Visit report: maker of wheeled machine-tending stations, sold to small workshops from a catalogue.

They need a six-axis collaborative robot arm with an electric vacuum gripper, because their buyers load machines by hand and have no robot staff. Volume is 5,000 a year. The aim is a factory cost of 6,500 euros for arm and gripper.

What it must do:
- Carry 5 kg centred at the tool face, on top of the gripper, at a reach of 850 mm from the base axis.
- Turn every axis at 180°/s, and by 360° each way.
- Lift smooth, sealed parts of up to 0.5 kg with the gripper as delivered. Buyers will want to add cups. The carts have no compressed air.
- Stop and hold its load when power is cut, in any position, and keep hold of the part.
- Sense forces at the tool. It works beside people, so ISO 10218-1 applies.

What it must live with:
- Coolant splashes and dust, IP54, in air of up to 40 °C.
- One fitter lifting it onto the cart: 23 kg at most with the gripper.
- A joint must be exchangeable at the customer's within an hour.

What it must fit:
- Cart plate: four M8 bolts on a 132 mm circle, two 8 mm pins on a 120 mm circle.
- Tools: ISO 9409-1-50-4-M6 face, with an eight-pin M8 connector beside it.
- Their controller: 48 V, about 200 W in typical work, and a two-wire serial bus, all in one screened 9 mm cable.

The designer's answer:

**1. Full stretch sizes the shoulder**

The links are 425 and 392.2 mm long, and with the tool pointing down the wrist adds 99.7 mm, so the tool's axis gets 917 mm from the shoulder. There the load asks 5 × 9.81 × 0.917 = 45 Nm. The gripper, at about 0.9 kg, adds 8 Nm, and the arm's own weight about 63 Nm by estimate. That makes 116 Nm; with the tool tilted outward it is some 3 Nm more.

At wrist 1 the tool face is √(99.7² + 99.6²) = 141 mm from the axis. The load asks 6.9 Nm there, or about 10 Nm with gripper and wrist.

**2. Two sizes of joint, each with its own drive**

Motors in the base with belts would lighten the arm, but the belts for all later axes would have to pass nested through the shoulder, and no joint could be exchanged on its own. So each joint holds its own motor, gear, brake and board.

Six large joints would need the fewest pieces. But each wrist joint would weigh some 2.5 kg more, and 3 × 2.5 × 9.81 × 0.85 m adds 63 Nm at the shoulder, which takes it past its 150 Nm peak. Six sizes would multiply dies and stock, against the cost aim. So three large and three small joints share one layout.

| | Axes 1 to 3 | Axes 4 to 6 |
|---|---|---|
| Load | 116 Nm | about 10 Nm |
| Gear, average / peak | 140 / 204 Nm | 11 / 28 Nm |
| Motor × 101 × 65 % | 1.9 Nm gives 125 Nm | 0.42 Nm gives 27.6 Nm |

Strain wave gears win over planetary ones: one stage gives 101:1 with little backlash, and leaves the middle hollow. At 180°/s the motor turns at 30 × 101 = 3,030 rpm. A crossed roller bearing in the gear unit carries the tilting load; its supplier must confirm the moment rating.

A standard unit of the large size bears 108 Nm on average, 11 Nm less than the shoulder needs at full stretch with the tool tilted outward. The large joints therefore have the high-torque type, which bears 140 Nm, more than the motor gives. Its price and its fit in the same seats have to be confirmed.

**3. Holding the arm without current**

A brake that clamps the shaft directly needs a magnet strong enough to lift its full spring force. Here a small solenoid only holds a pin down. Without current a spring lifts the pin into a star on the motor shaft, and the star slips between dry linings until the shaft stands.

In the large joint that is 180 N × 0.4 × 15 mm × 2 faces = 2.2 Nm, or 220 Nm at the output. A fifth less still holds 1.5 times the load. A fifth more stays below the gear's emergency limit of 369 Nm.

The price is a small drop. The large star has four points, so the joint can move up to 90° / 101 = 0.9° before the pin catches. That is 14 mm at the tool from the shoulder alone, plus the slip.

**4. Wires through the axes**

Outside cables would snag, and slip rings cost money and wear. The supply and bus pairs therefore run through a hollow axle in each joint, with a bore of 14 or 8 mm, and twist there. The axle turns with the output and stands 0.5 mm clear inside the motor shaft. Each pair is held at both ends, so that plugs feel neither twist nor pull. The board passes supply and bus on to the next joint.

**5. Couplings that open from outside**

An outward bolt flange would widen every joint, and screws from inside can't be reached past the gear. Instead, ten screws stand in each port. The next link's keyholes drop over their heads, it twists by 10 to 13° to a dowel, and an open spanner tightens them through the gap. A rubber ring then slides over it.

M4 screws at 3 Nm pull about 3.7 kN each. With friction of 0.15, ten on a 49 mm radius hold 270 Nm against turning, where 150 are asked at peak and up to 264 when a brake slips. That last margin is thin and has to be tested. A coupling that slips away from its dowel can turn back to its keyholes and drop the link, so a lock must block that way. Its shape and strength have to be worked out: it has to go in through the spanner's gap, which is 5 mm high, or 3.8 mm at the small joints, and should the screws lose their grip, it bears up to 264 / 0.049 = 5,400 N.

**6. Castings for corners, tubes for lengths**

Housings join two axes at right angles and need ribs, posts and a wire window. At 15,000 large housings a year, milling them from solid would break the cost aim, so they are die-cast in A380 and machined only at seats and threads. Wrist 2 gets its own casting with a 27 mm longer port, which saves a spacer and a seam.

The links are round and are turned from 6061 tube. Their thinnest section near the elbow is the forearm's neck, Ø72 outside and Ø68 inside: 150 Nm / 7.5 cm³ = 20 MPa, or 35 MPa when the brake slips.

**7. A tool end that feels, and a gripper without air supply**

The force sensor sits between tool flange and tool housing. The flange touches the housing only through the sensor and a soft sponge cord, so nearly all load is measured.

The gripper carries a twin-head pump, since the cart has no air. Check valves keep the vacuum when power fails. Its plate has seven G1/8 ports on two channels; one has a cup and six are plugged for later.

**Making**
- Die-cast, then machined: joint housings, elbow bend, gripper cover and body. Draft and 0.5 mm of stock on machined housing faces.
- Turned: foot, tubes, output flanges, shafts, axles, seal carriers, tool end.
- Stamped: brake stars, friction washers, heat sink plates, cable guides, foot cover.
- Moulded: caps in PC-ABS, seam rings in NBR. Gaskets are die-cut.
- Bought: gear units, frameless motors, bearings, seals, solenoids, encoder parts, force sensor, tool changer, pump, valves and cup.

**Assembly and service**
1. Bond the stator into the housing; slide in the shaft with rotor and rear bearing.
2. Press in the seal carrier, then screw in the gear unit and press the front bearing onto the shaft.
3. Press the cable axle into the output flange on the bench, so that no pressing force passes through the gear's bearing. Screw the flange on.
4. From the cap side, stack brake, plate, encoder disc, board, magnet ring and cable guide.
5. Tie leads into the open tubes, then couple the links from the foot outward. Close the foot once its cable is in.
6. Plug the leads, close the caps, fit changer and gripper, calibrate.

To exchange a joint, prop up the arm beyond it, take off its cap and those of its neighbours (at the base, the foot cover, with the arm off the cart), unplug it and open its couplings. The plugs at the axle get their housings after threading, so the fitter also needs a contact extractor.

**Check against the brief**
- 5 kg on top of the gripper: met at the shoulder by calculation, except for long holds with the arm stretched out, which heat limits. At 850 mm the shoulder needs 106 to 112 Nm, depending on the pose, and at full stretch 116 to 119 Nm. Its motor gives 125 Nm, and its gear bears 140 Nm on average. At full stretch that leaves only 6 Nm, and the arm's weight is only estimated, so it has to be weighed. Loads centred beyond the tool face must be lighter, for the wrists' sake. Wrist 1 isn't shown to bear even these 5 kg: its 10 Nm are partly estimated, and its gear bears 11 Nm on average, so wrist and gripper have to be weighed too.
- Reach 850 mm: met, 917 mm.
- 180°/s: met at light load, with 3,030 rpm where the large motor reaches about 4,300 on 48 V; to be tested at full load. Missed when lifting at full stretch: 116 Nm × 3.14 rad/s = 364 W at the shoulder alone ask 364 / 0.65 + 25 = 585 W of the supply, whose peak is 48 V × 12 A = 576 W. Supply and leads must give more, or the buyer be asked for less speed there.
- 360° each way: the joints allow it; the leads only just, with up to 3,400° of twist a metre where AWG24 bears 3,440°, so their life test decides. Missed at the elbow, where the wrist meets the upper arm at about 160°; the controller keeps it off, and the arm off the cart. Question to the buyer, to be settled before release: is 160° enough there? A full turn would need forearm and wrist on the upper arm's outer side, away from the base.
- 0.5 kg parts: met for a straight lift, the cup's 16 N against 4.9 N; fast swings are to be tested. This one cup can't lift 5 kg.
- Holding without power: met by calculation, with at least 176 Nm against 119, after the small drop above; whether that drop is allowed is a question to the buyer. Stopping to be tested.
- Keeping the part: check valves are fitted; leakage to be tested.
- Force sensing: provided. ISO 10218-1: missed while a slipping coupling can drop a link; the rest is to be assessed. Each joint board has a second processor that can drop the brake.
- IP54: to be tested. The arm's couplings, caps and foot have rings or gaskets. Between tool changer and gripper cover, where coolant could run in round the contacts, a rubber ring lies in a groove of the cover; the four screws outside it are sealed by their thread locker. Coolant can crack PC-ABS, so the caps' plastic has to be tested in it, or changed.
- 40 °C: to be tested. Holding 116 Nm without end draws up to 13.6 A and loses 1.5 × 0.09 × 13.6² = 25 W in a cold winding, and more in a hot one. The shoulder's housing could pass 70 °C, so the controller has to sum up this heat from the current and limit such holds. How long they may last, and how hot a housing within people's reach may get, is to be worked out.
- 23 kg: about 20 to 21 kg by estimate, to be weighed.
- Cart plate, tool face and connector: met, with four 8.5 mm holes on 132 mm, two 8 mm pin holes on 120 mm, four M6 threads on 50 mm and an eight-pin M8 connector.
- Controller: 48 V, the two-wire RS-485 bus and the screened 9 mm cable are met; 200 W is to be measured.
- Joint exchange in an hour: to be timed.
- 6,500 euros: not costed. Two joint sizes, castings and bought gears serve it.
- Life of the twisting leads: to be tested; this is the least certain point.

**A coupling that can open**

The couplings' lock isn't yet in the model that follows. It holds up the release: without it a link could fall on someone.

design.py (build123d, millimetres) builds the pieces and their assembly, and ends with product, the parts list, where each made piece names the folder of its shop programs. Its other words: bodies: what moves as one, the first standing still; joins: how the copies of a body hold; joints: a tree, each at 0 in the pose drawn; stops: copies that meet at the end of a range; couples: gears, screws, belts and cables; followers: pushed along until they touch; springs: their two ends; order: each copy with the way it comes from, and how far; show: about six seconds of the product at work; stands: false if it is held, hung or bolted down; mounted: what a wall, door or bench holds; yearly: how many are made in a year; spec: the ratings, loads, sizes and flows of such a product; drives: what moves each axis; tools: tool points with their payload; harnesses: wires and cables with their ends, holds and runs, cut to length. Part 1 of 4:

FILE: design.py
"""Six-axis collaborative arm, 5 kg and 850 mm, with a quick changer and an electric vacuum gripper."""
import functools
import itertools
import math
from types import SimpleNamespace

from build123d import *


# ---------------------------------------------------------------- axes and pose
SHOULDER_HEIGHT = 162.5
UPPER_ARM = 425
FOREARM = 392.2
ELBOW_OFFSET = 131.2  # upper arm back to the forearm
WRIST_1_OFFSET = 126.7  # forearm out to axis 5
TOOL_OFFSET = 99.6  # axis 5 to the tool face
POSE = (15, -16, 97, 10, -3, -2)  # from upright and stretched, the tool square to the wrist's axes
TRAVEL = 360  # each way, without hard stops; the controller also keeps the folded arm off its own shoulder
SPEED = 180  # degrees a second, on every axis
RATIO = 101  # 202 teeth in the ring, 200 on the flexspline

# ---------------------------------------------------------------- shared sizes
PITCH = {3: 0.5, 4: 0.7, 5: 0.8, 6: 1, 8: 1.25}
CLEARANCE = {3: 3.4, 4: 4.5, 6: 6.6}
LEAD_IN = 0.5
PLAY = 0.03  # a side, off the shaft of a pilot
PRESS = 0.02  # a side, on the shaft of a press fit
BOND = 0.02  # a side, for the adhesive in a bonded seat
BEARING_FIT = 0.006  # a side, on the m5 seat of a ball bearing; both outer rings slide in H7
STOCK = 0.5  # on the machined faces of die castings
DRAFT = 1
SLOPE = math.tan(math.radians(DRAFT))

# Keyhole couplings: ten screws stand in a port, and the flange drops over their heads and is twisted to its dowel.
# An open torque spanner tightens them from the side, M4 to 3 N m and M3 to 1.3 N m; then the flat ring is slid over the gap.
# The twist takes each washer clear of its keyhole: an M3 then bears on 18 mm2, with 118 MPa.
SEAM_ANGLES = [side * a for side in (1, -1) for a in range(30, 180, 30)]
DOWEL_D, DOWEL_LENGTH, DOWEL_DEPTH, DOWEL_SLOT = 3, 6, 3.5, 3.4
RING_WALL, SLIDE_RING = 1.5, 1
RING_STRETCH, RING_PRELOAD = 0.6, 0.3  # a flat ring is moulded so much smaller in radius than its seat, and so much wider than its room
LARGE_SEAM = SimpleNamespace(name="Large", r=58, band=11, seat=3, pilot_r=55, pilot=3, rim=3, circle=49, screw=4, shank=13.2, washer=(8, 0.8), slot=4.5, twist=10)
MEDIUM_SEAM = SimpleNamespace(name="Medium", r=49, band=11, pilot_r=46, pilot=3, rim=3, circle=40.5, screw=4, shank=13.2, washer=(8, 0.8), slot=4.5, twist=12)
SMALL_SEAM = SimpleNamespace(name="Small", r=38, band=7, seat=2, pilot_r=35.5, pilot=2.5, rim=1.2, circle=31, screw=3, shank=9.5, washer=(6.4, 0.5), slot=3.2, twist=13)
for seam in (LARGE_SEAM, MEDIUM_SEAM, SMALL_SEAM):
    seam.port_r = seam.r - 0.5
    seam.ring = seam.band - SLIDE_RING
    seam.seat_r = seam.r - RING_WALL
    seam.keyhole = seam.washer[0] + 0.4
    seam.neck_r = seam.circle - seam.keyhole / 2 - 0.3
    seam.thread = round(seam.shank - seam.pilot - seam.rim + 2.5 * PITCH[seam.screw], 1)

# Brake, plate, board and cable guide: the same in both sizes of joint.
STAR_T, STAR_NOSE, BRAKE_HRC = 1.5, 0.8, 53
SHIM_T, LINING_T, SHAFT_FLAT, BRAKE_WAVE, BEARING_WAVE, WAVE_PRESS = 1, 0.5, 0.7, 1.2, 1, 0.15
PIN_D, PIN_LENGTH, PIN_HEAD_D, PIN_HEAD, PIN_GAP = 5, 16, 11, 2.2, 0.7
PIN_STROKE = PIN_GAP + STAR_T
SPRING_D, SPRING_WIRE, SPRING_COILS, SPRING_FITTED, SPRING_FREE = 4.5, 0.35, 8, 5, 10  # 1.35 N held down, 0.75 N lifted
SOLENOID_D, SOLENOID_LENGTH, SOLENOID_NOSE, SOLENOID_PITCH = 11, 16, 8, 1
PLATE_T, BOARD_GAP, BOARD_T, GUIDE_GAP, GUIDE_T = 3, 5, 1.6, 10, 1
GUIDE_HOLE, GUIDE_HUB, MEANDER_W, MEANDER_RADII, MEANDER_SWING = 10, 7.5, 1.5, (10, 13, 16), 19
PAD_T, SHAFT_GAP, MAGNET_GAP, MAGNET_T, MAGNET_HUB = 4.5, 1.8, 1.4, 2, 4  # the gaps are to the board, whose readers are 0.9 high
DISC_GAP, DISC_T, DISC_HUB = 1.65, 1, 3.2  # the gap is gauged in each joint, in the middle of the optical reader's range
MAGNET_SCREW_ANGLE, CARRIER_RIM, CARRIER_T = 195, 1.8, 2
REAR_WALL = 3  # between motor and brake
CARRIER_SUNK = 0.2  # behind the housing's shoulder, so that the gear unit seats on the shoulder alone
AXLE_STEP, AXLE_COLLAR = 0.5, 1.3
MAGNET_SHIM = 0.8  # picked for each joint from 0.1 to 1.5 in steps of 0.1, which sets the reader's gap to 0.5 within 0.05
GROMMET_R, GROMMET_NECK_R, GROMMET_NECK = 6.5, 2.2, 3
BUSHING_HEAD, BUSHING_LIP, BUSHING_BARB, BUSHING_LENGTH = 2, 0.7, 0.3, 9  # round the motor's leads, from the plate to 2 below the star
POST_D, POST_THREAD, RIM_SLANT, CAP_LIP, CAP_BEAD = 6.5, 6, 20, 3, 4
GASKET_W, GASKET_T, GASKET_FITTED = 3.1, 3, 2  # foam, squeezed by a third
CAP_PADS = ((38, 0.6, 22), (12, 1.1, 7))  # on the small caps: width, height, distance from the top
NECK_SCREW, NECK_SCREW_IN, NECK_SPOT_D, NECK_SPOT = 2.5, 4.4, 5, 0.3  # the screw on the neck of each wrist


def joint_size(**sizes):
    """One size of joint. Its axis is z, from the output seam toward the cap; its port looks along x."""
    j = SimpleNamespace(**sizes)
    j.name, j.r = j.seam.name, j.seam.r
    j.shaft_r, j.bearing_r, j.bearing_w = j.bearing[0] / 2, j.bearing[1] / 2, j.bearing[2]
    j.nose = j.seam.band - j.seam.seat  # leaves 4.2 or 3.3 mm above the washers for the spanner
    j.front_bearing = j.pad - 0.5 - j.bearing_w
    j.ring_top = j.pad + j.ring_w
    j.shoulder = j.pad + j.gear_length
    j.race_top = j.shoulder - j.brim
    j.race_low = j.race_top - j.race_w
    j.gear_angles = [j.gear_start + 30 * k for k in range(12)]
    j.gear_thread = j.gear_screw - j.brim - j.race_w + 2.5 * PITCH[j.seam.screw]
    j.stack_low = j.shoulder + 3 + j.winding
    j.stack_top = j.stack_low + j.stack
    j.wall_low = j.stack_top + j.winding + 1.5
    j.wall_top = j.wall_low + REAR_WALL
    j.seat_top = j.rear_bearing - 2
    j.boss_low = max(j.rear_bearing - 1, j.stack_top)  # the rear bearing's boss keeps clear of the bar that bores the stator's seat
    j.lip_low = j.rear_bearing + j.bearing_w + BEARING_WAVE
    j.clip_low = j.lip_low + 3.5
    j.star = j.clip_low + j.clip[0] + SHIM_T + LINING_T
    j.linings = (j.star - LINING_T, j.star + STAR_T)
    j.friction_washers = (j.linings[0] - SHIM_T, j.linings[1] + LINING_T)
    j.shim = j.friction_washers[1] + SHIM_T + BRAKE_WAVE
    j.clip_high = j.shim + SHIM_T
    j.flat, j.flat_low = j.shaft_r - SHAFT_FLAT, j.clip_low + j.clip[0] / 2
    j.pin_foot = j.star - PIN_GAP - PIN_HEAD - PIN_LENGTH
    j.pin_boss = round(j.pin_foot + PIN_LENGTH - 1.3, 1)
    j.plate = j.star + STAR_T + 2.5
    j.board = j.plate + PLATE_T + BOARD_GAP
    j.shaft_top, j.disc = j.board - SHAFT_GAP, j.board - DISC_GAP
    j.magnet = j.board + BOARD_T + MAGNET_GAP
    j.axle_shoulder = j.magnet - MAGNET_SHIM
    j.axle_low, j.axle_top = -j.seam.pilot - 3, j.magnet + MAGNET_T + MAGNET_HUB
    j.axle_seat_r, j.magnet_seat_r, j.axle_flat = j.axle_r + AXLE_STEP, j.axle_r - AXLE_STEP, j.axle_r - 2 * AXLE_STEP
    j.guide = j.board + BOARD_T + GUIDE_GAP
    j.rim_plane = Plane(Pos(0, 0, j.centre + j.rim) * Rot(0, -RIM_SLANT, 0))
    return j


LARGE = joint_size(
    seam=LARGE_SEAM, centre=73, port=64.8, rim=40.5, shell=2.8, wall=4, blend=(3.6, 12), window=26,
    cap_top=61, cap_tilt=13, cap_edge=11, cap_wall=2.5, cap_taper=3,
    post_circle=50, posts={45: 22, 135: 6, 225: 6, 315: 22},  # angle: length of the cap's standoff
    pad=7.5, gear_r=55, gear_length=34, brim=3.3, race_w=18.7, gear_circle=51, gear_start=15, gear_screw=30,  # gear size 25
    ring_r=42.5, ring_w=10, teeth_r=31.8, ring_circle=38.5, ring_screws=12, ring_screw=30, roller=6, rollers=40, o_rings=(66, 90, 1.5),
    stator_r=42.5, stack=23, winding=5.5, stator_rim=2.2, gap_r=31.5, rotor_bore=51, rotor_seat=34, carrier_press=0.045,
    motor_ohms=0.09, motor_mh=0.13,  # the winding, line to line, with its leads, at 20 C
    bearing=(25, 37, 7, 28.8), bearing_name="6805", wave_bore=28, seal=(30, 42, 7), rear_bearing=73, shaft_bore=19, axle_r=9, axle_bore=14,
    clip=(1.2, 23.9, 3, 4.4), shim_r=17.5, pin_circle=46, pin_angle=105, lead_angle=290, disc_r=21, magnet_r=17, reader_r=13.5,
    star_points=4, star_flank=[(12, 8.8), (32, 3.6), (42.1, 1.5), (44.9, 0)], star_root=9, star_window=((21.5, 4), (33, 1.3)),  # x and half width; x and radius
    brake_spring=(0.7, 3.25, 180), bearing_spring=(0.6, 2, 160),  # wave springs: sheet, free height, newtons as fitted
    lead_circle=49, bushing_d=7, bushing_bore=4.3, grip=6, grip_bore=2.6,
    board_r=54, board_flat=45, pad_size=(16, 46), pad_x=-34, plugs=[(32, -5), (2, -25), (34, 9), (2, 27), (-18, -36), (-8, 33)])
SMALL = joint_size(
    seam=SMALL_SEAM, centre=52.5, port=47.2, rim=27.5, shell=2.2, wall=3, blend=(4, 8), window=19,
    cap_top=55, cap_tilt=0, cap_edge=9, cap_wall=2, cap_taper=2,
    post_circle=30, posts={60: 8, 180: 8, 300: 8},
    pad=6, gear_r=35, gear_length=23.5, brim=2.4, race_w=14.1, gear_circle=32, gear_start=0, gear_screw=25,  # gear size 14
    ring_r=25, ring_w=6, teeth_r=17.8, ring_circle=22, ring_screws=8, ring_screw=20, roller=4, rollers=36, o_rings=(37, 55, 1),
    stator_r=25, stack=14, winding=4, stator_rim=1.6, gap_r=17.5, rotor_bore=26, rotor_seat=26, carrier_press=0.035,
    bearing=(17, 26, 5, 19.9), bearing_name="6803", wave_bore=19, seal=(22, 28, 4), rear_bearing=54.5, shaft_bore=13, axle_r=6, axle_bore=8,
    clip=(1, 16.2, 2.3, 3.8), shim_r=12, pin_circle=28.5, pin_angle=120, lead_angle=240, disc_r=14, magnet_r=14.25, reader_r=11.25,
    star_points=6, star_flank=[(8, 7.2), (23.7, 1.8), (26.6, 0)], star_root=3, star_window=((15, 2.8), (18.5, 1.4)),
    brake_spring=(0.2, 2.85, 30), bearing_spring=(0.4, 1.65, 70),
    lead_circle=30, bushing_d=5.5, bushing_bore=3.6, grip=6, grip_bore=2.2,
    board_r=34, board_flat=26, pad_size=(10, 26), pad_x=-21, plugs=[(19.5, -4), (1, -21), (20.5, 5.5), (0, 20), (-12, -17.5), (-23.5, 16.8)])
SIZES = (LARGE, SMALL)
LONG_PORT = WRIST_1_OFFSET - SMALL.centre  # the port of wrist 2

# ---------------------------------------------------------------- foot, links and tool end
FOOT_R, FOOT_RIM, FOOT_BORE_R = 74.5, 16, 45
FOOT_HEIGHT = SHOULDER_HEIGHT - LARGE.centre
BOLT_CIRCLE, BOLT_HOLE, BOLT_SEAT, SCALLOP, SCALLOP_FLARE = 66, 8.5, 14, 18, 30
FOOT_COVER_R, FOOT_COVER_T, FOOT_RECESS_R, FOOT_RECESS = 54.3, 1.5, 54.5, 4.5
FOOT_GASKET_T, FOOT_GASKET_FITTED, FOOT_SCREW_CIRCLE, FOOT_SCREW_ANGLES, FOOT_THREAD = 1, 0.8, 50, range(30, 360, 60), 7
FOOT_COVER_Z = FOOT_RECESS - FOOT_GASKET_FITTED - FOOT_COVER_T
FOOT_PIN_D, FOOT_PIN_CIRCLE, FOOT_PIN_DEPTH = 8, 60, 8
GLAND_D, GLAND_PITCH, GLAND_Z, GLAND_FACE, GLAND_SPOT, CABLE_D = 16, 1.5, 15, 71, 23, 9
GLAND_DEPTH = GLAND_FACE - FOOT_BORE_R + 1  # opens into the round bore over its whole width
EARTH_CIRCLE, EARTH_ANGLE, EARTH_SEAT, EARTH_POCKET, EARTH_LUG = 48, 120, 10, 6.5, 0.8  # the earth screw, under the cover
UPPER_LENGTH = UPPER_ARM - 2 * LARGE.port
UPPER_R, UPPER_BORE_R, UPPER_FLARE = 43, 40, 18
BEND_DEPTH, BEND_PORT, BEND_DOME, BEND_WALL = ELBOW_OFFSET - LARGE.centre, 63, 53, 4
FORE_LENGTH = FOREARM - BEND_PORT - SMALL.port - SMALL_SEAM.ring
FORE_R, FORE_BORE_R, FORE_FLARE = 37.5, 34, 14
END_SEAT_R, END_SPIGOT, END_BORE_R, END_SCREW_HOLE, END_SCREWS = 35, 24, 24, 3.1, (10, 16)  # the screws stand so far from the tube's end
MOUNT_IN, MOUNT_HIGH, EDGE_CLIP_OUT = 45, 4, 3  # tie mounts in the tubes and on the plates
TOOL_LENGTH = TOOL_OFFSET - SMALL.centre
SPIGOT_R, SPIGOT, TOOL_RECESS_D, TOOL_RECESS, TOOL_CIRCLE, TOOL_PIN_D = 31.5, 8.5, 31.5, 6, 25, 6  # ISO 9409-1-50-4-M6
TOOL_FACE_T, TOOL_SKIRT, TOOL_SEAL = 9, 5.3, 2.5  # the skirt squeezes the sponge cord by a third, with some 20 N, which the sensor tares
TOOL_HOLE_CHAMFER = 0.5
TOOL_ROOM_R, TOOL_LEDGE_R, TOOL_LEDGE, TOOL_FLOOR = 27.5, 19.5, 25, 28
SENSOR_R, SENSOR_T, SENSOR_INNER, SENSOR_OUTER, SENSOR_LEAD_D = 29, 7, 15, 22, 7
SENSOR_ANGLES = (22, 90, 158, 202, 270, 338)
SENSOR_HUB_R, SENSOR_RELIEF, SENSOR_PILOT_D, SENSOR_PILOT = 18.5, 0.6, 12, 2
SENSOR_DOWEL_D, SENSOR_DOWEL, HUB_DOWEL, RIM_DOWEL = 4, 8, (15, 30), (25, 180)  # the places are radius and angle
SENSOR_SLOT_W, SENSOR_SLOT_PLAY, SENSOR_SLOT_DEPTH = SENSOR_DOWEL_D + 0.04, 0.2, 5.5  # radial slots, so that the pilots centre and the dowels only clock
SENSOR_SEAT = TOOL_LENGTH - TOOL_FACE_T - SENSOR_T
TOOL_BOARD_R, TOOL_BOARD_CIRCLE = 27, 23
TIE_POST_X, TIE_POST_PEG, TIE_POST_HIGH = 6.5, 2.5, 8  # on the tool board
RELIEF_R, RELIEF_W, RELIEF_SWING, RELIEF_ANGLES = 22.4, 10, 36, (0, 120, 240)
TOOL_PLUGS = [(0, 20), (0, -19), (16, 0), (-13.5, 0)]  # supply, bus, tool socket, force sensor
TOOL_NETS = ["AI2", "AI3", "TI1", "TI0", "+24V", "TO1", "TO0", "GND"]  # pins 1 to 8 of the tool socket
SOCKET_Z, SOCKET_FACE, SOCKET_FLAT, SOCKET_D, SOCKET_PITCH = 12, 34, 16, 8, 1
SOCKET_BLEND, SOCKET_SPOT_D, SOCKET_SPOT, SOCKET_THREAD = 2, 11.5, 1, 5

# ---------------------------------------------------------------- gripper: z = 0 is the tool face
CHANGER_R, CHANGER_LAP, CHANGER_LOW, COUPLER_R, COVER_TOP = 35.5, 4, -11.5, 33, -15
COUPLER_CIRCLE, COUPLER_BOSS, COVER_HOLE_D = 25, 8, 30
COVER_LOW, BODY_LOW, PORT_PLATE_T, GRIPPER_WALL, GRIPPER_FLOOR = -35, -82, 8, 2.5, 5
COVER_ROWS = [(COVER_LOW, 100, 100, 9), (-30, 99, 99, 10), (-25, 95, 95, 13), (-20, 84, 84, 22), (COVER_TOP, 67, 67, 32)]  # z, along x, along y, corner
BODY_ROWS = [(BODY_LOW, 76, 97, 8), (-73, 77, 97.6, 8), (-63.5, 82, 98.2, 8), (-54, 92, 98.8, 8), (-44.5, 98, 99.4, 8.5), (COVER_LOW, 100, 100, 9)]
# The four through screws clamp the hollow shells at their rims: they are tightened to 0.8 N m only, with thread locker.
GRIPPER_SCREWS = [(x * 29, y * 39) for x in (1, -1) for y in (1, -1)]
GRIPPER_PORTS = [(0, 0), (0, 34), (0, -34), (24, 20), (24, -20), (-24, 20), (-24, -20)]
G18_D, G18_PITCH = 9.728, 0.907  # G1/8
BODY_SEAM_X, BODY_SEAM, EXHAUST_Y, EXHAUST, PLUG_HEAD = 29, 0.6, -12, (6, 2), 5
EXHAUST_Z = BODY_LOW + GRIPPER_FLOOR / 2  # the slot lies within the floor, and has no way into the room above it
EXHAUST_WAY, EXHAUST_BORE, EXHAUST_DEPTH = [(29.5, -31), (34, -26), (34, EXHAUST_Y)], 3, 6  # from the silencer through the port plate to the slot
VENT_AT, VENT_HOLE, VENT_D, VENT_T = (-29, 29), 3, 9, 0.3  # the release valves draw their air through this mesh
RIM_LAND, RIM_GASKET_W, RIM_GASKET_T, RIM_REBATE, RIM_REBATE_W = 1, 3, 1, 0.8, 5  # the cover's land seats on the body, with the gasket squeezed by a fifth
CHANGER_GASKET, CHANGER_GROOVE = (17, 20), (16.5, 20.5)  # radii; between coupler and cover, inside the screws, as thick and as deep as at the rim
CHAMBER_W, CHAMBER_DEPTH, CHAMBER_FORK = 6, 3, 13
SIDES = {"A": 1, "B": -1}  # the two vacuum channels; each has its own pump head, check valve, release valve and sensor
VALVES, BARBS, GAUGES = ([(x, side * GRIPPER_PORTS[1][1]) for side in SIDES.values()] for x in (15, 0, -15))
CHANNELS = [*(((0, math.copysign(CHAMBER_FORK, y)), (x, y)) for x, y in GRIPPER_PORTS), *zip(VALVES, GAUGES)]
PUMP_AT, PUMP_SCREWS = (-14, 0), [(-14, 24), (-14, -24)]
GRIPPER_BOARD_AT, GRIPPER_BOARD, GRIPPER_BOSS, GRIPPER_BOSSES = (17.5, 0), (33, 52, 3), 4, [(8, 22), (8, -22), (29, 0)]
GRIPPER_PLUGS = [(7, -9), (10, 9), (28, 18), (28, -18), (18, 20), (18, -20)]  # changer, pump, two valves, two sensors
GRIPPER_NETS = ["+24V", "GND", "AI2", "AI3"]  # the tool socket's first two pins carry RS-485 to it


# ---------------------------------------------------------------- helpers
def polar(r, angle):
    return r * math.cos(math.radians(angle)), r * math.sin(math.radians(angle))


def half_section(points):
    """The closed outline through points (radius, z), to revolve about z."""
    with BuildSketch(Plane.XZ) as section:
        with BuildLine():
            Polyline(*points, close=True)
        make_face()
    return section.sketch


def band(inner, outer, low, high):
    return [(inner, low), (outer, low), (outer, high), (inner, high)]


def ring(inner, outer, low, high):
    with BuildPart() as piece:
        revolve(half_section(band(inner, outer, low, high)))
    return piece.part


def drilled(d, thread):
    """Depth of the core hole under a blind thread."""
    return thread + 2 * PITCH[d]


def tapped_hole(d, thread):
    """The room of a blind thread that goes down from z = 0, with its core hole."""
    core, deep = (d - PITCH[d]) / 2, drilled(d, thread)
    with BuildPart() as hole:
        revolve(half_section([(0, 0), (d / 2, 0), (d / 2, -thread), (core, -thread), (core, -deep), (0, -deep - 0.36 * core)]))
    return hole.part


def spokes(plane, inner, outer, width, angles):
    """Round-ended bars on a plane, each from one radius to another."""
    with BuildSketch(plane) as bars:
        for angle in angles:
            with Locations(polar((inner + outer) / 2, angle)):
                SlotCenterToCenter(outer - inner, width, rotation=angle)
    return bars.sketch


def keyholes(s, plane):
    """Ten keyholes and the dowel's slot, on the outer face of a flange."""
    with BuildSketch(plane.offset(-s.pilot)) as holes:
        for angle, width in [*((a, s.slot) for a in SEAM_ANGLES), (180, DOWEL_SLOT)]:
            SlotArc(Edge.make_circle(s.circle, start_angle=angle, end_angle=angle + s.twist), width)
        with Locations([polar(s.circle, a + s.twist) for a in SEAM_ANGLES]):
            Circle(s.keyhole / 2)
    return holes.sketch


@functools.cache
def port_cut(name):
    """What is machined out of a port whose rim is z = 0: face, pilot recess, ten threads and the dowel's hole."""
    s = {seam.name: seam for seam in (LARGE_SEAM, MEDIUM_SEAM, SMALL_SEAM)}[name]
    with BuildPart() as cut:
        revolve(half_section([(0, -s.pilot), (s.pilot_r, -s.pilot), (s.pilot_r, -LEAD_IN), (s.pilot_r + LEAD_IN, 0), (s.r + 1, 0), (s.r + 1, 2), (0, 2)]))
        with Locations([(*polar(s.circle, a), -s.pilot) for a in SEAM_ANGLES]):
            add(tapped_hole(s.screw, s.thread))
        with BuildSketch(Plane.XY.offset(-s.pilot)), Locations((-s.circle, 0)):
            Circle(DOWEL_D / 2)
        extrude(amount=-DOWEL_DEPTH)
    return cut.part


def port_plane(reach, height):
    return Plane((reach, 0, height), x_dir=(0, 0, 1), z_dir=(1, 0, 0))


# ---------------------------------------------------------------- joint housings
def port_neck(j, reach):
    """The port's neck: round at its face, it flares into the barrel, most at the flanks and least under the cap."""
    crotch, flank = j.blend
    r, count, lines = j.seam.port_r, 48, []
    for k in range(count):
        up, across = polar(1, 360 * k / count)
        flare = 0.6 + crotch * (1 - up) / 2 + flank * across**2
        turn = math.degrees(math.asin(r * across / j.r))
        crease = Vector(*polar(j.r, turn), j.centre + r * up)
        root = Vector(*polar(j.r - 0.25, turn + math.degrees(flare * across / j.r)), crease.Z + flare * up)
        poles = [crease + ((reach - crease.X) * share, 0, 0) for share in (1, 0.55, 0.22, 0)] + [root]
        lines.append([sum((p * (math.comb(4, i) * (t / 8) ** i * (1 - t / 8) ** (4 - i)) for i, p in enumerate(poles)), Vector()) for t in range(9)])
        lines[-1].append(Vector(-j.r / 2, 0.6 * root.Y, root.Z))
    *hoops, end = [Wire([Edge.make_spline(list(points), periodic=True, parameters=list(range(count + 1)))]) for points in zip(*lines)]
    return Solid(Shell([*Shell.make_loft(hoops).faces(), *Shell.make_loft([hoops[-1], end], ruled=True).faces(), Face(hoops[0]), Face(end)]))


def housing_skin(j, reach):
    with BuildPart() as skin:
        add(ring(0, j.r, j.nose - STOCK, j.centre + 1.5 * j.r), rotation=(0, 0, 180))
        add(port_neck(j, reach + STOCK))
        split(bisect_by=j.rim_plane, keep=Keep.BOTTOM)
        add(ring(0, j.r - j.shell - 1.5, j.wall_low, j.plate + 2 * STOCK))  # a post may stand above the rim
    return skin.part


def gear_room(j):
    """The cored room for gear, motor and rear bearing, drawn out at the output end."""
    steps = [(j.gear_r - STOCK, j.nose - STOCK, j.shoulder - STOCK), (j.stator_r - STOCK, j.shoulder - STOCK, j.stack_top - STOCK),
             (j.stator_r - j.stator_rim + 0.6, j.stack_top - STOCK, j.wall_low), (j.bearing_r + 3.2, j.wall_low, j.boss_low),
             (j.bearing_r - STOCK, j.boss_low, j.lip_low - STOCK), (j.bearing_r - 2.2, j.lip_low - STOCK, j.lip_low + 2)]
    outline = [p for r, a, b in steps for p in ((r, a), (r - 0.7 * SLOPE * abs(b - a), b))]
    with BuildPart() as room:
        revolve(half_section([(0, outline[0][1]), *outline, (0, outline[-1][1])]))
    return room.part


def cap_room(j):
    """The cored room round the motor's sleeve, drawn out at the cap end."""
    floor, top, sleeve, boss = j.shoulder + j.wall, j.centre + 1.5 * j.r, j.stator_r + 2.6, j.bearing_r + 3
    wall_at = lambda z: j.r - j.shell - 0.7 * SLOPE * (j.centre + j.r - z)
    with BuildPart() as room:
        revolve(half_section([(0, j.lip_low + 2), (boss, j.lip_low + 2), (boss + 0.5, j.wall_top), (sleeve - 1, j.wall_top), (sleeve, j.wall_top - 1),
                              (sleeve + SLOPE * (j.wall_top - floor), floor), (wall_at(floor), floor), (wall_at(top), top), (0, top)]))
        fillet(room.edges().filter_by(GeomType.CIRCLE).group_by(Axis.Z)[0], 1)
        bosses = spokes(Plane.XY.offset(j.shoulder + drilled(j.seam.screw, j.gear_thread) + 2), j.stator_r, j.r, j.seam.screw + 2.6, j.gear_angles)
        extrude(bosses, amount=-20, taper=-DRAFT, mode=Mode.SUBTRACT)
        for width, height, angles in ((POST_D + 0.8, j.wall_top, j.posts), (PIN_D + 4, j.pin_boss, [j.pin_angle])):
            webs = spokes(Plane.XY.offset(height), j.stator_r, j.r, width, angles)
            extrude(webs, amount=floor - height - 1, taper=-0.7 * DRAFT, mode=Mode.SUBTRACT)
        with BuildSketch(Plane.XY.offset(j.plate + STOCK)), Locations([polar(j.post_circle, a) for a in j.posts]):
            Circle(POST_D / 2)
        extrude(amount=j.wall_top - j.plate - 1, taper=-DRAFT, mode=Mode.SUBTRACT)
        ties = spokes(Plane.XY.offset(j.plate - 1), j.post_circle + 1, j.r, POST_D - 0.5, j.posts)
        extrude(ties, amount=j.wall_top - j.plate, taper=-DRAFT, mode=Mode.SUBTRACT)
        lead_way = spokes(Plane.XY.offset(j.stack_top), j.stator_r - 1, j.stator_r + 3, 11, [j.lead_angle])
        extrude(lead_way, amount=j.wall_top - j.stack_top + 1, taper=-2 * DRAFT)
    return room.part


def port_room(j, reach):
    """The ribbed pocket behind a port and its wire window, drawn out along the port."""
    s = j.seam
    face, seat = port_plane(reach + STOCK, j.centre), port_plane(reach - s.pilot + STOCK, j.centre)
    deep = reach - s.pilot - 0.5 * j.r
    with BuildPart() as room:
        with BuildSketch(seat):
            Circle(s.pilot_r - 1)
        extrude(amount=-deep, taper=0.7 * DRAFT)
        extrude(spokes(seat, s.circle, s.r, s.screw + 2.6, [*SEAM_ANGLES, 180]), amount=-deep - 1, taper=-0.7 * DRAFT, mode=Mode.SUBTRACT)
        extrude(spokes(seat.offset(-1.5), j.window / 2, s.circle, 1.6, range(60, 301, 30)), amount=-deep, taper=-0.7 * DRAFT, mode=Mode.SUBTRACT)
        window_end = s.circle - j.window / 2 - 3
        extrude(spokes(seat.offset(-1.5), 0, window_end, j.window + 3.2, [0]), amount=-deep, taper=-0.7 * DRAFT, mode=Mode.SUBTRACT)
        add(ring(0, j.r, 0, 2 * j.centre), rotation=(0, 0, 180), mode=Mode.SUBTRACT)
        extrude(spokes(seat, 0, window_end, j.window, [0]), amount=j.r - 7.5 - seat.origin.X, taper=DRAFT)
        with BuildSketch(face):
            Circle(s.pilot_r - STOCK)
        extrude(amount=-s.pilot, taper=2 * DRAFT)
    return room.part


def housing_casting(j, reach):
    with BuildPart() as casting:
        add(housing_skin(j, reach))
        for room in (gear_room(j), cap_room(j), port_room(j, reach)):
            add(room, mode=Mode.SUBTRACT)
    return casting.part


def housing_bores(j):
    """Gear pilot, seal carrier's step, stator bore and bearing seat, as the lathe leaves them."""
    rim_r, step_r, step = j.stator_r - j.stator_rim, j.stator_r + CARRIER_RIM, j.shoulder + CARRIER_T
    return [[(j.gear_r + 0.4, j.nose), (j.gear_r, j.nose + 0.4), (j.gear_r, j.shoulder), (step_r + 0.3, j.shoulder), (step_r, j.shoulder + 0.3), (step_r, step),
             (j.stator_r + LEAD_IN, step), (j.stator_r, step + LEAD_IN), (j.stator_r, j.stack_top), (rim_r, j.stack_top)],
            [(j.bearing_r + LEAD_IN, j.boss_low), (j.bearing_r, j.boss_low + LEAD_IN), (j.bearing_r, j.lip_low), (j.bearing_r - 3, j.lip_low)]]


def neck_screw_at(reach):
    return reach - NECK_SCREW_IN, 0, SMALL.centre + SMALL_SEAM.port_r - NECK_SPOT


def housing(j, reach):
    s = j.seam
    with BuildPart() as piece:
        add(housing_casting(j, reach))
        for bore in housing_bores(j):
            revolve(half_section([(0, bore[0][1]), *bore, (0, bore[-1][1])]), mode=Mode.SUBTRACT)
        revolve(half_section([(0, 0), (j.r + 1, 0), (j.r + 1, s.band), (s.seat_r, s.band), (s.seat_r, j.nose), (0, j.nose)]), mode=Mode.SUBTRACT)
        with Locations(port_plane(reach, j.centre).location):
            add(port_cut(s.name), mode=Mode.SUBTRACT)
        with Locations([Pos(*polar(j.gear_circle, a), j.shoulder) * Rot(180, 0, 0) for a in j.gear_angles]):
            add(tapped_hole(s.screw, j.gear_thread), mode=Mode.SUBTRACT)
        with BuildSketch(Plane.XY.offset(j.plate)), Locations([polar(j.post_circle, a) for a in j.posts]):
            Circle(POST_D / 2 + 0.5)
        extrude(amount=1, mode=Mode.SUBTRACT)
        with Locations([(*polar(j.post_circle, a), j.plate) for a in j.posts]):
            add(tapped_hole(3, POST_THREAD), mode=Mode.SUBTRACT)
        with Locations(polar(j.pin_circle, j.pin_angle)):
            add(ring(0, PIN_D / 2, j.pin_foot - SPRING_FITTED, j.pin_boss + 1), mode=Mode.SUBTRACT)
        if j is SMALL:
            with Locations(neck_screw_at(reach)):
                add(ring(0, NECK_SPOT_D / 2, 0, 2), mode=Mode.SUBTRACT)
                add(ring(0, NECK_SCREW / 2, -5, 0), mode=Mode.SUBTRACT)
    return piece.part


def make_large_housing():
    return housing(LARGE, LARGE.port)


def make_small_housing():
    return housing(SMALL, SMALL.port)


def make_wrist_2_housing():
    return housing(SMALL, LONG_PORT)


# ---------------------------------------------------------------- caps and seam rings
def rim_level(j, rise):
    """A plane parallel to the housing's slanted rim, so much higher along the axis."""
    return Plane(Pos(0, 0, rise) * j.rim_plane.location)


def rim_band(j, r, taper, low, high):
    """A slice of a cone between two slanted planes; r is its radius at the middle of the rim."""
    middle, lean = j.centre + j.rim, 40 * math.tan(math.radians(taper))
    with BuildPart() as piece:
        revolve(half_section([(0, middle - 40), (r + lean, middle - 40), (r - lean, middle + 40), (0, middle + 40)]))
        split(bisect_by=rim_level(j, low))
        split(bisect_by=rim_level(j, high), keep=Keep.BOTTOM)
    return piece.part


def cap_dome(j, inset):
    middle, lean = j.centre + j.rim, 50 * math.tan(math.radians(j.cap_taper))
    with BuildPart() as dome:
        revolve(half_section([(0, middle - 50), (j.r - inset + lean, middle - 50), (j.r - inset - lean, middle + 50), (0, middle + 50)]))
        split(bisect_by=Plane(Pos(0, 0, j.centre + j.cap_top) * Rot(0, -j.cap_tilt, 0)).offset(-inset), keep=Keep.BOTTOM)
        fillet(dome.faces().sort_by(Axis.Z)[-1].edges(), j.cap_edge - inset)
    return dome.part


def cap_seat(j, angle):
    """Height of the face under a cap screw's head."""
    return j.guide + GUIDE_T + j.posts[angle] + j.cap_wall


def cap_outside(j):
    with BuildPart() as body:
        add(cap_dome(j, 0))
        if j is SMALL:  # two raised pads on the tall side
            for width, proud, below_top in CAP_PADS:
                with BuildPart():
                    with BuildSketch(Plane.XY.offset(j.centre + j.cap_top - below_top)), Locations((-j.r, 0)):
                        Rectangle(24, width)
                    extrude(amount=-40, taper=-DRAFT)
                    add(cap_dome(j, -proud), mode=Mode.INTERSECT)
        split(bisect_by=rim_level(j, 0))
        with BuildPart() as bead:
            add(rim_band(j, j.r + 2, 0.6, -CAP_LIP, CAP_BEAD))
            fillet(bead.faces().sort_by(Axis.Z)[-1].edges(), 0.9)
        for angle in j.posts:
            pocket = spokes(Plane.XY.offset(cap_seat(j, angle)), j.post_circle, j.r, 6.6, [angle])
            extrude(pocket, amount=15, taper=-2 * DRAFT, mode=Mode.SUBTRACT)
    return body.part


def cap_inside(j):
    with BuildPart() as room:
        add(cap_dome(j, j.cap_wall))
        split(bisect_by=rim_level(j, 0))
        for angle in j.posts:
            boss = spokes(Plane.XY.offset(cap_seat(j, angle) - j.cap_wall), j.post_circle, j.r, 10, [angle])
            extrude(boss, amount=18, taper=-2 * DRAFT, mode=Mode.SUBTRACT)
        add(rim_band(j, j.r + 0.4, 0.6, -CAP_LIP, GASKET_FITTED / math.cos(math.radians(RIM_SLANT))))
        for angle in j.posts:
            with Locations(polar(j.post_circle, angle)):
                add(ring(0, CLEARANCE[3] / 2, cap_seat(j, angle) - j.cap_wall - 1, cap_seat(j, angle)))
    return room.part


def cap(j):
    with BuildPart() as piece:
        add(cap_outside(j))
        add(cap_inside(j), mode=Mode.SUBTRACT)
    return piece.part


def cap_gasket(j):
    with BuildPart() as piece:
        with BuildSketch():
            for r, mode in ((j.r + 0.1, Mode.ADD), (j.r + 0.1 - GASKET_W, Mode.SUBTRACT)):
                Ellipse(r / math.cos(math.radians(RIM_SLANT)), r, mode=mode)
        extrude(amount=GASKET_T)
    return piece.part


def flat_ring(s):
    return ring(s.seat_r - RING_STRETCH, s.r, 0, s.ring + RING_PRELOAD)


def slide_ring_profile(s):
    return band(s.pilot_r + 0.15, s.port_r, 0, SLIDE_RING)


def turned(points):
    with BuildPart() as piece:
        revolve(half_section(points))
    return piece.part


def make_large_cap():
    return cap(LARGE)


def make_small_cap():
    return cap(SMALL)


def make_large_cap_gasket():
    return cap_gasket(LARGE)


def make_small_cap_gasket():
    return cap_gasket(SMALL)


def make_large_flat_ring():
    return flat_ring(LARGE_SEAM)


def make_medium_flat_ring():
    return flat_ring(MEDIUM_SEAM)


def make_small_flat_ring():
    return flat_ring(SMALL_SEAM)


def make_large_slide_ring():
    return turned(slide_ring_profile(LARGE_SEAM))


def make_small_slide_ring():
    return turned(slide_ring_profile(SMALL_SEAM))


# ---------------------------------------------------------------- turned pieces of a joint
def flange_profiles(j):
    """The output flange: its outer face, its rim and pad, the recess for toothed ring and bearing, and the axle's bore."""
    s, r, pad_r, lip = j.seam, j.seam.pilot_r - PLAY, j.ring_r + 1.6, j.pad + 1.5
    bore = j.axle_seat_r
    face = [(bore + 2, j.axle_low), (bore + 2, -s.pilot), (r - LEAD_IN, -s.pilot), (r, LEAD_IN - s.pilot)]
    rim = [(r, s.rim), (pad_r, s.rim), (pad_r, lip)]
    recess = [(j.ring_r + 0.4, lip), (j.ring_r, lip - 0.4), (j.ring_r, j.pad), (j.bearing_r + LEAD_IN, j.pad), (j.bearing_r, j.pad - LEAD_IN),
              (j.bearing_r, j.front_bearing), (j.bearing_r - 2, j.front_bearing), (j.bearing_r - 2, j.front_bearing - 0.5), (bore, j.front_bearing - 0.5)]
    return face, rim, recess, [(bore, j.axle_low + 0.3), (bore + 0.3, j.axle_low)]


def output_flange(j):
    s = j.seam
    with BuildPart() as piece:
        revolve(half_section([p for part in flange_profiles(j) for p in part]))
        extrude(keyholes(s, Plane.XY), amount=s.pilot + s.rim, dir=(0, 0, 1), mode=Mode.SUBTRACT)
        with Locations(Pos(0, 0, -s.pilot) * Rot(180, 0, 0)), PolarLocations(j.ring_circle, j.ring_screws, 15):
            CounterSinkHole(CLEARANCE[s.screw] / 2, 1.12 * s.screw, counter_sink_angle=90)
    return piece.part


def shaft_profiles(j):
    """The motor shaft from each end up to the rotor's collar."""
    r, wave, seal, rotor, abut = j.shaft_r + BEARING_FIT, j.wave_bore / 2 + PRESS, j.seal[0] / 2, j.rotor_seat / 2 - BOND, j.bearing[3] / 2 - 0.2
    seat_end, collar = j.front_bearing + j.bearing_w, j.stack_low - 2
    front = [(r - LEAD_IN, j.front_bearing), (r, j.front_bearing + LEAD_IN), (r, seat_end), (wave - 0.3, seat_end), (wave, seat_end + 1), (wave, j.ring_top),
             (seal - 0.4, j.ring_top), (seal, j.ring_top + 1.2), (seal, collar - 2), (rotor + 1, collar - 2), (rotor + 1, collar)]
    rear = [(r - LEAD_IN, j.shaft_top), (r, j.shaft_top - LEAD_IN), (r, j.rear_bearing), (abut, j.rear_bearing), (abut, j.seat_top),
            (rotor - LEAD_IN, j.seat_top), (rotor, j.seat_top - LEAD_IN), (rotor, collar)]
    return front, rear


def shaft_mouth(j):
    """At the brake end. The cable axle stands free in the bore, with 0.5 of air all round."""
    return [(j.shaft_bore / 2 + 0.3, j.shaft_top), (j.shaft_bore / 2, j.shaft_top - 0.3)]


def clip_grooves(j):
    """DIN 471 grooves, from and to; the wave spring pushes each circlip against its outer flank."""
    return [(j.clip_low, j.clip_low + j.clip[0] + 0.1), (j.clip_high - 0.1, j.clip_high + j.clip[0])]


def motor_shaft(j):
    front, rear = shaft_profiles(j)
    with BuildPart() as piece:
        revolve(half_section([(j.shaft_bore / 2, j.front_bearing), *front, *rear[::-1], *shaft_mouth(j)]))
        for low, high in clip_grooves(j):
            revolve(half_section(band(j.clip[1] / 2, j.shaft_r + 1, low, high)), mode=Mode.SUBTRACT)
        with BuildSketch(Plane.XY.offset(j.flat_low)), PolarLocations(j.shaft_r, 2):  # two flats drive the friction washers
            Rectangle(2 * SHAFT_FLAT, 2 * j.shaft_r)
        extrude(amount=j.shaft_top - j.flat_low, mode=Mode.SUBTRACT)
    return piece.part


def hub_profiles(j):
    """The hub that fills the large rotor's bore: outside and bore from the brake end, and the relief for the shaft's collar."""
    r, bore, seat, top = j.rotor_bore / 2 - BOND, j.rotor_seat / 2, j.stack_low - 2, j.seat_top
    outside = [(r - LEAD_IN, top), (r, top - LEAD_IN), (r, seat), (r + 1, seat), (r + 1, seat - 1.5)]
    return outside, [(bore, top)], [(bore + 2, seat - 1.5), (bore + 2, seat), (bore + LEAD_IN, seat), (bore, seat + LEAD_IN)]


def make_large_rotor_hub():
    outside, bore, relief = hub_profiles(LARGE)
    return turned([*outside, *relief, *bore])


def axle_profile(j):
    """The cable axle from its free end: seat and shoulder of the magnet ring, stem, press seat, collar.
    Seat and collar alone carry it: the ring runs true within 0.1, and the rest is calibrated against the motor's encoder."""
    neck, stem, seat, collar, seat_top = j.magnet_seat_r - 0.02, j.axle_r, j.axle_seat_r + PRESS, j.axle_seat_r + AXLE_COLLAR, j.front_bearing - 0.5
    return [(neck - 0.3, j.axle_top), (neck, j.axle_top - 0.3), (neck, j.axle_shoulder), (stem, j.axle_shoulder), (stem, seat_top + 0.5), (seat, seat_top),
            (seat, j.axle_low), (collar, j.axle_low), (collar, j.axle_low - 1)]


def axle_mouths(j):
    """Both ends of the bore are eased, since the leads twist in them."""
    bore, low = j.axle_bore / 2, j.axle_low - 1
    return [(bore + 0.3, j.axle_top), (bore, j.axle_top - 0.8)], [(bore + 0.8, low), (bore, low + 1.4)]

def cable_axle(j):
    top, low = axle_mouths(j)
    with BuildPart() as piece:
        revolve(half_section([*top[::-1], *axle_profile(j), *low]))
        with BuildSketch(Plane.XY.offset(j.magnet)), Locations((-j.axle_flat, 0)):  # the flat clocks the magnet ring
            Rectangle(j.axle_r, 2 * j.axle_r, align=(Align.MAX, Align.CENTER))
        extrude(amount=j.axle_top - j.magnet, mode=Mode.SUBTRACT)
    return piece.part


def carrier_profiles(j):
    """The seal carrier, outside and inside, from the end that reaches into the flexspline, whose brim traps it on its step."""
    hub, rim, low, top = j.seal[1] / 2 + 2, j.stator_r + CARRIER_RIM + j.carrier_press, j.shoulder - j.seal[2] + 0.5, j.shoulder + CARRIER_T
    outside = [(hub - 0.3, low), (hub, low + 0.3), (hub, j.shoulder + CARRIER_SUNK), (rim, j.shoulder + CARRIER_SUNK), (rim, top - LEAD_IN), (rim - 0.2, top)]
    inside = [(j.seal[1] / 2 + 0.2, low), (j.seal[1] / 2, low + LEAD_IN), (j.seal[1] / 2, top - 1), (j.seal[0] / 2 + 1, top - 1), (j.seal[0] / 2 + 1, top)]
    return outside, inside


def seal_carrier(j):
    outside, inside = carrier_profiles(j)
    return turned([*outside, *inside[::-1]])


PIN_PROFILE = [(PIN_D / 2 - 0.3, 0), (PIN_D / 2 - PLAY, 0.3), (PIN_D / 2 - PLAY, PIN_LENGTH - 0.8), (PIN_D / 2 + 0.8, PIN_LENGTH),
               (PIN_HEAD_D / 2, PIN_LENGTH), (PIN_HEAD_D / 2, PIN_LENGTH + PIN_HEAD)]


def make_brake_pin():
    return turned([(0, 0), *PIN_PROFILE, (0, PIN_LENGTH + PIN_HEAD)])


def make_brake_spring():
    return ring(SPRING_D / 2 - SPRING_WIRE, SPRING_D / 2, 0, SPRING_FITTED)


def make_large_output_flange():
    return output_flange(LARGE)


def make_small_output_flange():
    return output_flange(SMALL)


def make_large_motor_shaft():
    return motor_shaft(LARGE)


def make_small_motor_shaft():
    return motor_shaft(SMALL)


def make_large_cable_axle():
    return cable_axle(LARGE)


def make_small_cable_axle():
    return cable_axle(SMALL)


def make_large_seal_carrier():
    return seal_carrier(LARGE)


def make_small_seal_carrier():
    return seal_carrier(SMALL)


# ---------------------------------------------------------------- flat pieces of a joint
def brake_star(j):
    """Open points with evenly stressed bars; a flat on each side of the tip meets the pin's head. Stopped dead from 3030 rpm, the large one gives up 0.34 J:
    1.5 kN on the pin, 1290 MPa in the bars and 2600 MPa under the head, in steel that yields at 1600 and dents at 2900."""
    (wide_x, wide), (narrow_x, narrow) = j.star_window
    tangent = math.degrees(math.acos((wide - narrow) / (narrow_x - wide_x)))
    a, b, c, d = (Vector(x, 0) + Vector(polar(r, side * tangent)) for side in (-1, 1) for x, r in j.star_window[::-side])
    with BuildSketch() as opening:
        with BuildLine():
            Line(a, b)
            ThreePointArc(b, (narrow_x + narrow, 0), c)
            Line(c, d)
            ThreePointArc(d, (wide_x - wide, 0), a)
        make_face()
    with BuildPart() as piece:
        with BuildSketch() as outline:
            Circle(j.shim_r)
            with PolarLocations(0, j.star_points):
                Polygon(*((x, -y) for x, y in j.star_flank), *j.star_flank[-2::-1], align=None)
            fillet(outline.vertices().group_by(SortBy.DISTANCE)[0], j.star_root)
            fillet(outline.vertices().group_by(SortBy.DISTANCE)[-1], STAR_NOSE)
            Circle(j.shaft_r + 0.1, mode=Mode.SUBTRACT)
            with PolarLocations(0, j.star_points):
                add(opening.sketch, mode=Mode.SUBTRACT)
        extrude(amount=STAR_T)
    return piece.part


def friction_washer(j):
    with BuildPart() as piece:
        with BuildSketch(mode=Mode.PRIVATE) as hole:
            Circle(j.shaft_r + 0.1)
            Rectangle(2 * j.flat + 0.2, 2 * j.shim_r, mode=Mode.INTERSECT)
        with BuildSketch():
            Circle(j.shim_r)
            add(hole.sketch, mode=Mode.SUBTRACT)
        extrude(amount=SHIM_T)
    return piece.part


def deck(j, hole_r):
    """The outline that plate and board share, with a flat for the port's leads."""
    with BuildSketch() as outline:
        Circle(j.board_r)
        with Locations((j.board_flat + j.r, 0)):
            Rectangle(2 * j.r, 2 * j.r, mode=Mode.SUBTRACT)
        Circle(hole_r, mode=Mode.SUBTRACT)
    return outline.sketch


def heat_sink_plate(j):
    with BuildPart() as piece:
        extrude(deck(j, j.disc_r + 1), amount=PLATE_T)
        with Locations([polar(j.post_circle, a) for a in j.posts]):
            Hole(CLEARANCE[3] / 2)
        with Locations(polar(j.pin_circle, j.pin_angle)):
            Hole(SOLENOID_NOSE / 2)
        with Locations(polar(j.lead_circle, j.lead_angle)):
            Hole(j.bushing_d / 2)
    return piece.part


def drive_board(j):
    with BuildPart() as piece:
        extrude(deck(j, j.axle_r + 0.7), amount=BOARD_T)
        with Locations([polar(j.post_circle, a) for a in j.posts]):
            Hole(1.6)
        extrude(spokes(Plane.XY, j.pin_circle, j.r + 7, SOLENOID_D + 1.5, [j.pin_angle]), amount=BOARD_T, mode=Mode.SUBTRACT)
        extrude(spokes(Plane.XY, j.stator_r + 7, j.r + 7, 11, [j.lead_angle]), amount=BOARD_T, mode=Mode.SUBTRACT)  # for the motor's leads
    return piece.part


def cable_guide(j):
    """A hub for the leads' grommet, hung from the standoffs by springy meanders."""
    inner, middle, outer = MEANDER_RADII
    with BuildPart() as piece:
        with BuildSketch():
            Circle(GUIDE_HUB)
            for a in j.posts:
                for r, start, end in ((inner, a, a + MEANDER_SWING), (middle, a - MEANDER_SWING, a + MEANDER_SWING), (outer, a - MEANDER_SWING, a)):
                    SlotArc(Edge.make_circle(r, start_angle=start, end_angle=end), MEANDER_W)
                for low, high, turn in ((GUIDE_HUB - 1, inner, 0), (inner, middle, MEANDER_SWING), (middle, outer, -MEANDER_SWING)):
                    add(spokes(Plane.XY, low, high, MEANDER_W, [a + turn]))
            add(spokes(Plane.XY, outer + 1, j.post_circle, 3, j.posts))
            with Locations([polar(j.post_circle, a) for a in j.posts]):
                Circle(3.6)
                Circle(CLEARANCE[3] / 2, mode=Mode.SUBTRACT)
            Circle(GUIDE_HOLE / 2, mode=Mode.SUBTRACT)
        extrude(amount=GUIDE_T)
    return piece.part


def make_large_brake_star():
    return brake_star(LARGE)


def make_small_brake_star():
    return brake_star(SMALL)


def make_large_friction_washer():
    return friction_washer(LARGE)


def make_small_friction_washer():
    return friction_washer(SMALL)


def make_large_heat_sink_plate():
    return heat_sink_plate(LARGE)


def make_small_heat_sink_plate():
    return heat_sink_plate(SMALL)


def make_large_drive_board():
    return drive_board(LARGE)


def make_small_drive_board():
    return drive_board(SMALL)


def make_large_cable_guide():
    return cable_guide(LARGE)


def make_small_cable_guide():
    return cable_guide(SMALL)


# ---------------------------------------------------------------- foot, tubes and elbow bend
FOOT_OUTSIDE = [(FOOT_R - LEAD_IN, 0), (FOOT_R, LEAD_IN), (FOOT_R, FOOT_RIM), (LARGE_SEAM.port_r, FOOT_HEIGHT - 4), (LARGE_SEAM.port_r, FOOT_HEIGHT)]
FOOT_INSIDE = [(FOOT_RECESS_R + 0.3, 0), (FOOT_RECESS_R, 0.3), (FOOT_RECESS_R, FOOT_RECESS), (FOOT_BORE_R, FOOT_RECESS), (FOOT_BORE_R, FOOT_HEIGHT)]
FOOT_SCREWS = [polar(FOOT_SCREW_CIRCLE, a) for a in FOOT_SCREW_ANGLES]
EARTH_PLACE = Rot(0, 0, EARTH_ANGLE) * Pos(EARTH_CIRCLE, 0, EARTH_SEAT) * Rot(180, 0, 0)
BOLT_ANGLES = (45, 135, 225, 315)
SCALLOP_CIRCLE = LARGE_SEAM.r + SCALLOP / 2


def scallop_flank(r):
    """One flank of a scallop on the x axis whose root has the radius r: where it leaves the root, and its end outside the foot."""
    (x, y), (out, aside) = polar(r, 90 + SCALLOP_FLARE), polar(SCALLOP + 2, SCALLOP_FLARE)
    return (SCALLOP_CIRCLE + x, y), (SCALLOP_CIRCLE + x + out, y + aside)


def scallop():
    (x, y), (out, aside) = scallop_flank(SCALLOP / 2)
    with BuildSketch() as notch:
        with BuildLine():
            Polyline((x, -y), (out, -aside), (out, aside), (x, y))
            RadiusArc((x, y), (x, -y), -SCALLOP / 2)
        make_face()
    return notch.sketch


def make_foot():
    with BuildPart() as piece:
        revolve(half_section([*FOOT_OUTSIDE, *FOOT_INSIDE[::-1]]))
        with Locations((0, 0, FOOT_HEIGHT)):
            add(port_cut("Large"), mode=Mode.SUBTRACT)
        with BuildSketch(Plane.XY.offset(BOLT_SEAT)), Locations([Rot(0, 0, a) for a in BOLT_ANGLES]):
            add(scallop())
        extrude(amount=FOOT_HEIGHT, mode=Mode.SUBTRACT)
        extrude(spokes(Plane.XY, FOOT_BORE_R - EARTH_POCKET, EARTH_CIRCLE, EARTH_POCKET, [EARTH_ANGLE]), amount=EARTH_SEAT, mode=Mode.SUBTRACT)
        with Locations(EARTH_PLACE, *(Pos(x, y, FOOT_RECESS) * Rot(180, 0, 0) for x, y in FOOT_SCREWS)):
            add(tapped_hole(3, FOOT_THREAD), mode=Mode.SUBTRACT)
        with Locations([polar(BOLT_CIRCLE, a) for a in BOLT_ANGLES]):
            Hole(BOLT_HOLE / 2)
        with BuildSketch(), PolarLocations(FOOT_PIN_CIRCLE, 2, 90):
            Circle(FOOT_PIN_D / 2)
        extrude(amount=FOOT_PIN_DEPTH, mode=Mode.SUBTRACT)
        for d, depth in ((GLAND_SPOT, -10), (GLAND_D, GLAND_DEPTH)):
            with BuildSketch(Plane.YZ.offset(-GLAND_FACE)), Locations((0, GLAND_Z)):
                Circle(d / 2)
            extrude(amount=depth, mode=Mode.SUBTRACT)
    return piece.part


def make_foot_cover():
    """Closes the foot, and with it the way through the hollow axles to the boards."""
    with BuildPart() as piece:
        with BuildSketch():
            Circle(FOOT_COVER_R)
            with Locations(FOOT_SCREWS):
                Circle(CLEARANCE[3] / 2, mode=Mode.SUBTRACT)
        extrude(amount=FOOT_COVER_T)
    return piece.part


def make_foot_gasket():
    with BuildPart() as piece:
        with BuildSketch():
            Circle(FOOT_COVER_R)
            Circle(FOOT_BORE_R + 0.5, mode=Mode.SUBTRACT)
            with Locations(FOOT_SCREWS):
                Circle(CLEARANCE[3] / 2, mode=Mode.SUBTRACT)
        extrude(amount=FOOT_GASKET_T)
    return piece.part


def tube_end(s):
    """A tube's keyhole flange, the groove for screw heads and spanner, and the flat ring's seat."""
    r, groove_end = s.pilot_r - PLAY, round(0.8 * s.ring)
    return [(r - LEAD_IN, -s.pilot), (r, LEAD_IN - s.pilot), (r, s.rim), (s.neck_r, s.rim), (s.neck_r, groove_end), (s.seat_r, groove_end), (s.seat_r, s.ring)]


def flared_end(s, tube_r, flare):
    return [*tube_end(s), (s.port_r, s.ring), (s.port_r, s.ring + 2), (tube_r, s.ring + 2 + flare)]


FLARE_BLEND = 12
UPPER_END = flared_end(LARGE_SEAM, UPPER_R, UPPER_FLARE)
FORE_END = flared_end(MEDIUM_SEAM, FORE_R, FORE_FLARE)
END_TOP = SMALL_SEAM.ring + END_SPIGOT
END_SPIGOT_PROFILE = [(END_SEAT_R - 0.05, SMALL_SEAM.ring), (END_SEAT_R - 0.05, END_TOP - 1), (END_SEAT_R - 0.55, END_TOP)]
END_SEAT = [(r, FORE_LENGTH - z) for r, z in ((END_SEAT_R + LEAD_IN, 0), (END_SEAT_R, LEAD_IN), (END_SEAT_R, END_SPIGOT + 0.5), (FORE_BORE_R, END_SPIGOT + 0.5))]


def make_upper_tube():
    near = [(UPPER_BORE_R, -LARGE_SEAM.pilot), *UPPER_END]
    with BuildPart() as piece:
        revolve(half_section([*near, *[(r, UPPER_LENGTH - z) for r, z in near[::-1]]]))
        fillet(piece.edges().filter_by(GeomType.CIRCLE).filter_by(lambda e: abs(e.radius - UPPER_R) < 0.01), FLARE_BLEND)
        for plane in (Plane.XY, Plane(Pos(0, 0, UPPER_LENGTH) * Rot(180, 0, 0))):
            extrude(keyholes(LARGE_SEAM, plane), amount=LARGE_SEAM.pilot + LARGE_SEAM.rim, dir=plane.z_dir, mode=Mode.SUBTRACT)
    return piece.part


def make_forearm_tube():
    with BuildPart() as piece:
        revolve(half_section([(FORE_BORE_R, -MEDIUM_SEAM.pilot), *FORE_END, (FORE_R, FORE_LENGTH), *END_SEAT]))
        fillet(piece.edges().filter_by(GeomType.CIRCLE).filter_by(lambda e: abs(e.radius - FORE_R) < 0.01).sort_by(Axis.Z)[0], FLARE_BLEND)
        extrude(keyholes(MEDIUM_SEAM, Plane.XY), amount=MEDIUM_SEAM.pilot + MEDIUM_SEAM.rim, dir=(0, 0, 1), mode=Mode.SUBTRACT)
        with BuildSketch(Plane.YZ), Locations([(0, FORE_LENGTH - z) for z in END_SCREWS]):
            Circle(END_SCREW_HOLE / 2)
        extrude(amount=-2 * FORE_R, mode=Mode.SUBTRACT)
    return piece.part


def make_forearm_end():
    s = SMALL_SEAM
    with BuildPart() as piece:
        revolve(half_section([(END_BORE_R, -s.pilot), *tube_end(s), *END_SPIGOT_PROFILE, (END_BORE_R, END_TOP)]))
        extrude(keyholes(s, Plane.XY), amount=s.pilot + s.rim, dir=(0, 0, 1), mode=Mode.SUBTRACT)
        with BuildSketch(Plane.YZ), Locations([(0, s.ring + z) for z in END_SCREWS]):
            Circle(1.5)
        extrude(amount=2 * FORE_R, mode=Mode.SUBTRACT)
    return piece.part


def bend_barrel(inset):
    """The bend's leg on the elbow's axis, which ends in a dome."""
    r, top = BEND_DOME - inset, LARGE_SEAM.port_r - inset
    x, z = polar(r, 180 + math.degrees(math.atan((top - r) / BEND_DEPTH)))
    with BuildPart() as barrel:
        with BuildSketch(Plane.XZ):
            with BuildLine():
                Polyline((0, -BEND_DEPTH - r), (0, STOCK), (x - (STOCK + BEND_DEPTH - z) * z / x, STOCK), (x, z - BEND_DEPTH))
                RadiusArc((x, z - BEND_DEPTH), (0, -BEND_DEPTH - r), -r)
            make_face()
        revolve(axis=Axis.Z)
    return barrel.part


def bend_skin():
    with BuildPart() as skin:
        add(bend_barrel(0))
        with BuildSketch(port_plane(BEND_PORT + STOCK, -BEND_DEPTH)):
            Circle(MEDIUM_SEAM.port_r)
        extrude(amount=-BEND_PORT, taper=-DRAFT)
        fillet(skin.edges(Select.NEW), 4)
    return skin.part


def bend_room(s, plane, body, deep):
    """One of the bend's two cored rooms: its body less the bosses, which run down the wall, and the pilot recess."""
    seat = plane.offset(STOCK - s.pilot)
    with BuildPart() as room:
        add(body)
        extrude(spokes(seat, s.circle, s.r, s.screw + 2.6, [*SEAM_ANGLES, 180]), amount=-deep, taper=-0.6 * DRAFT, mode=Mode.SUBTRACT)
        with BuildSketch(plane.offset(STOCK)):
            Circle(s.pilot_r - STOCK)
        extrude(amount=-s.pilot, taper=2 * DRAFT)
    return room.part


def bend_rooms():
    side = port_plane(BEND_PORT, -BEND_DEPTH)
    with BuildPart() as neck:
        with BuildSketch(side):
            Circle(MEDIUM_SEAM.port_r - 3.5)
        extrude(amount=10 - BEND_PORT, taper=0.6 * DRAFT)
    return bend_room(LARGE_SEAM, Plane.XY, bend_barrel(BEND_WALL), BEND_DEPTH + 30), bend_room(MEDIUM_SEAM, side, neck.part, BEND_PORT)


def bend_casting():
    with BuildPart() as casting:
        add(bend_skin())
        for room in bend_rooms():
            add(room, mode=Mode.SUBTRACT)
    return casting.part


def make_elbow_bend():
    with BuildPart() as piece:
        add(bend_casting())
        add(port_cut("Large"), mode=Mode.SUBTRACT)
        with Locations(port_plane(BEND_PORT, -BEND_DEPTH).location):
            add(port_cut("Medium"), mode=Mode.SUBTRACT)
    return piece.part


# ---------------------------------------------------------------- tool end
TOOL_END = SPIGOT - TOOL_LENGTH
TOOL_OUTSIDE = [(SMALL_SEAM.port_r - 1.5, TOOL_END), (SMALL_SEAM.port_r, TOOL_END + 1.5), (SMALL_SEAM.port_r, -LEAD_IN), (SMALL_SEAM.port_r - LEAD_IN, 0)]
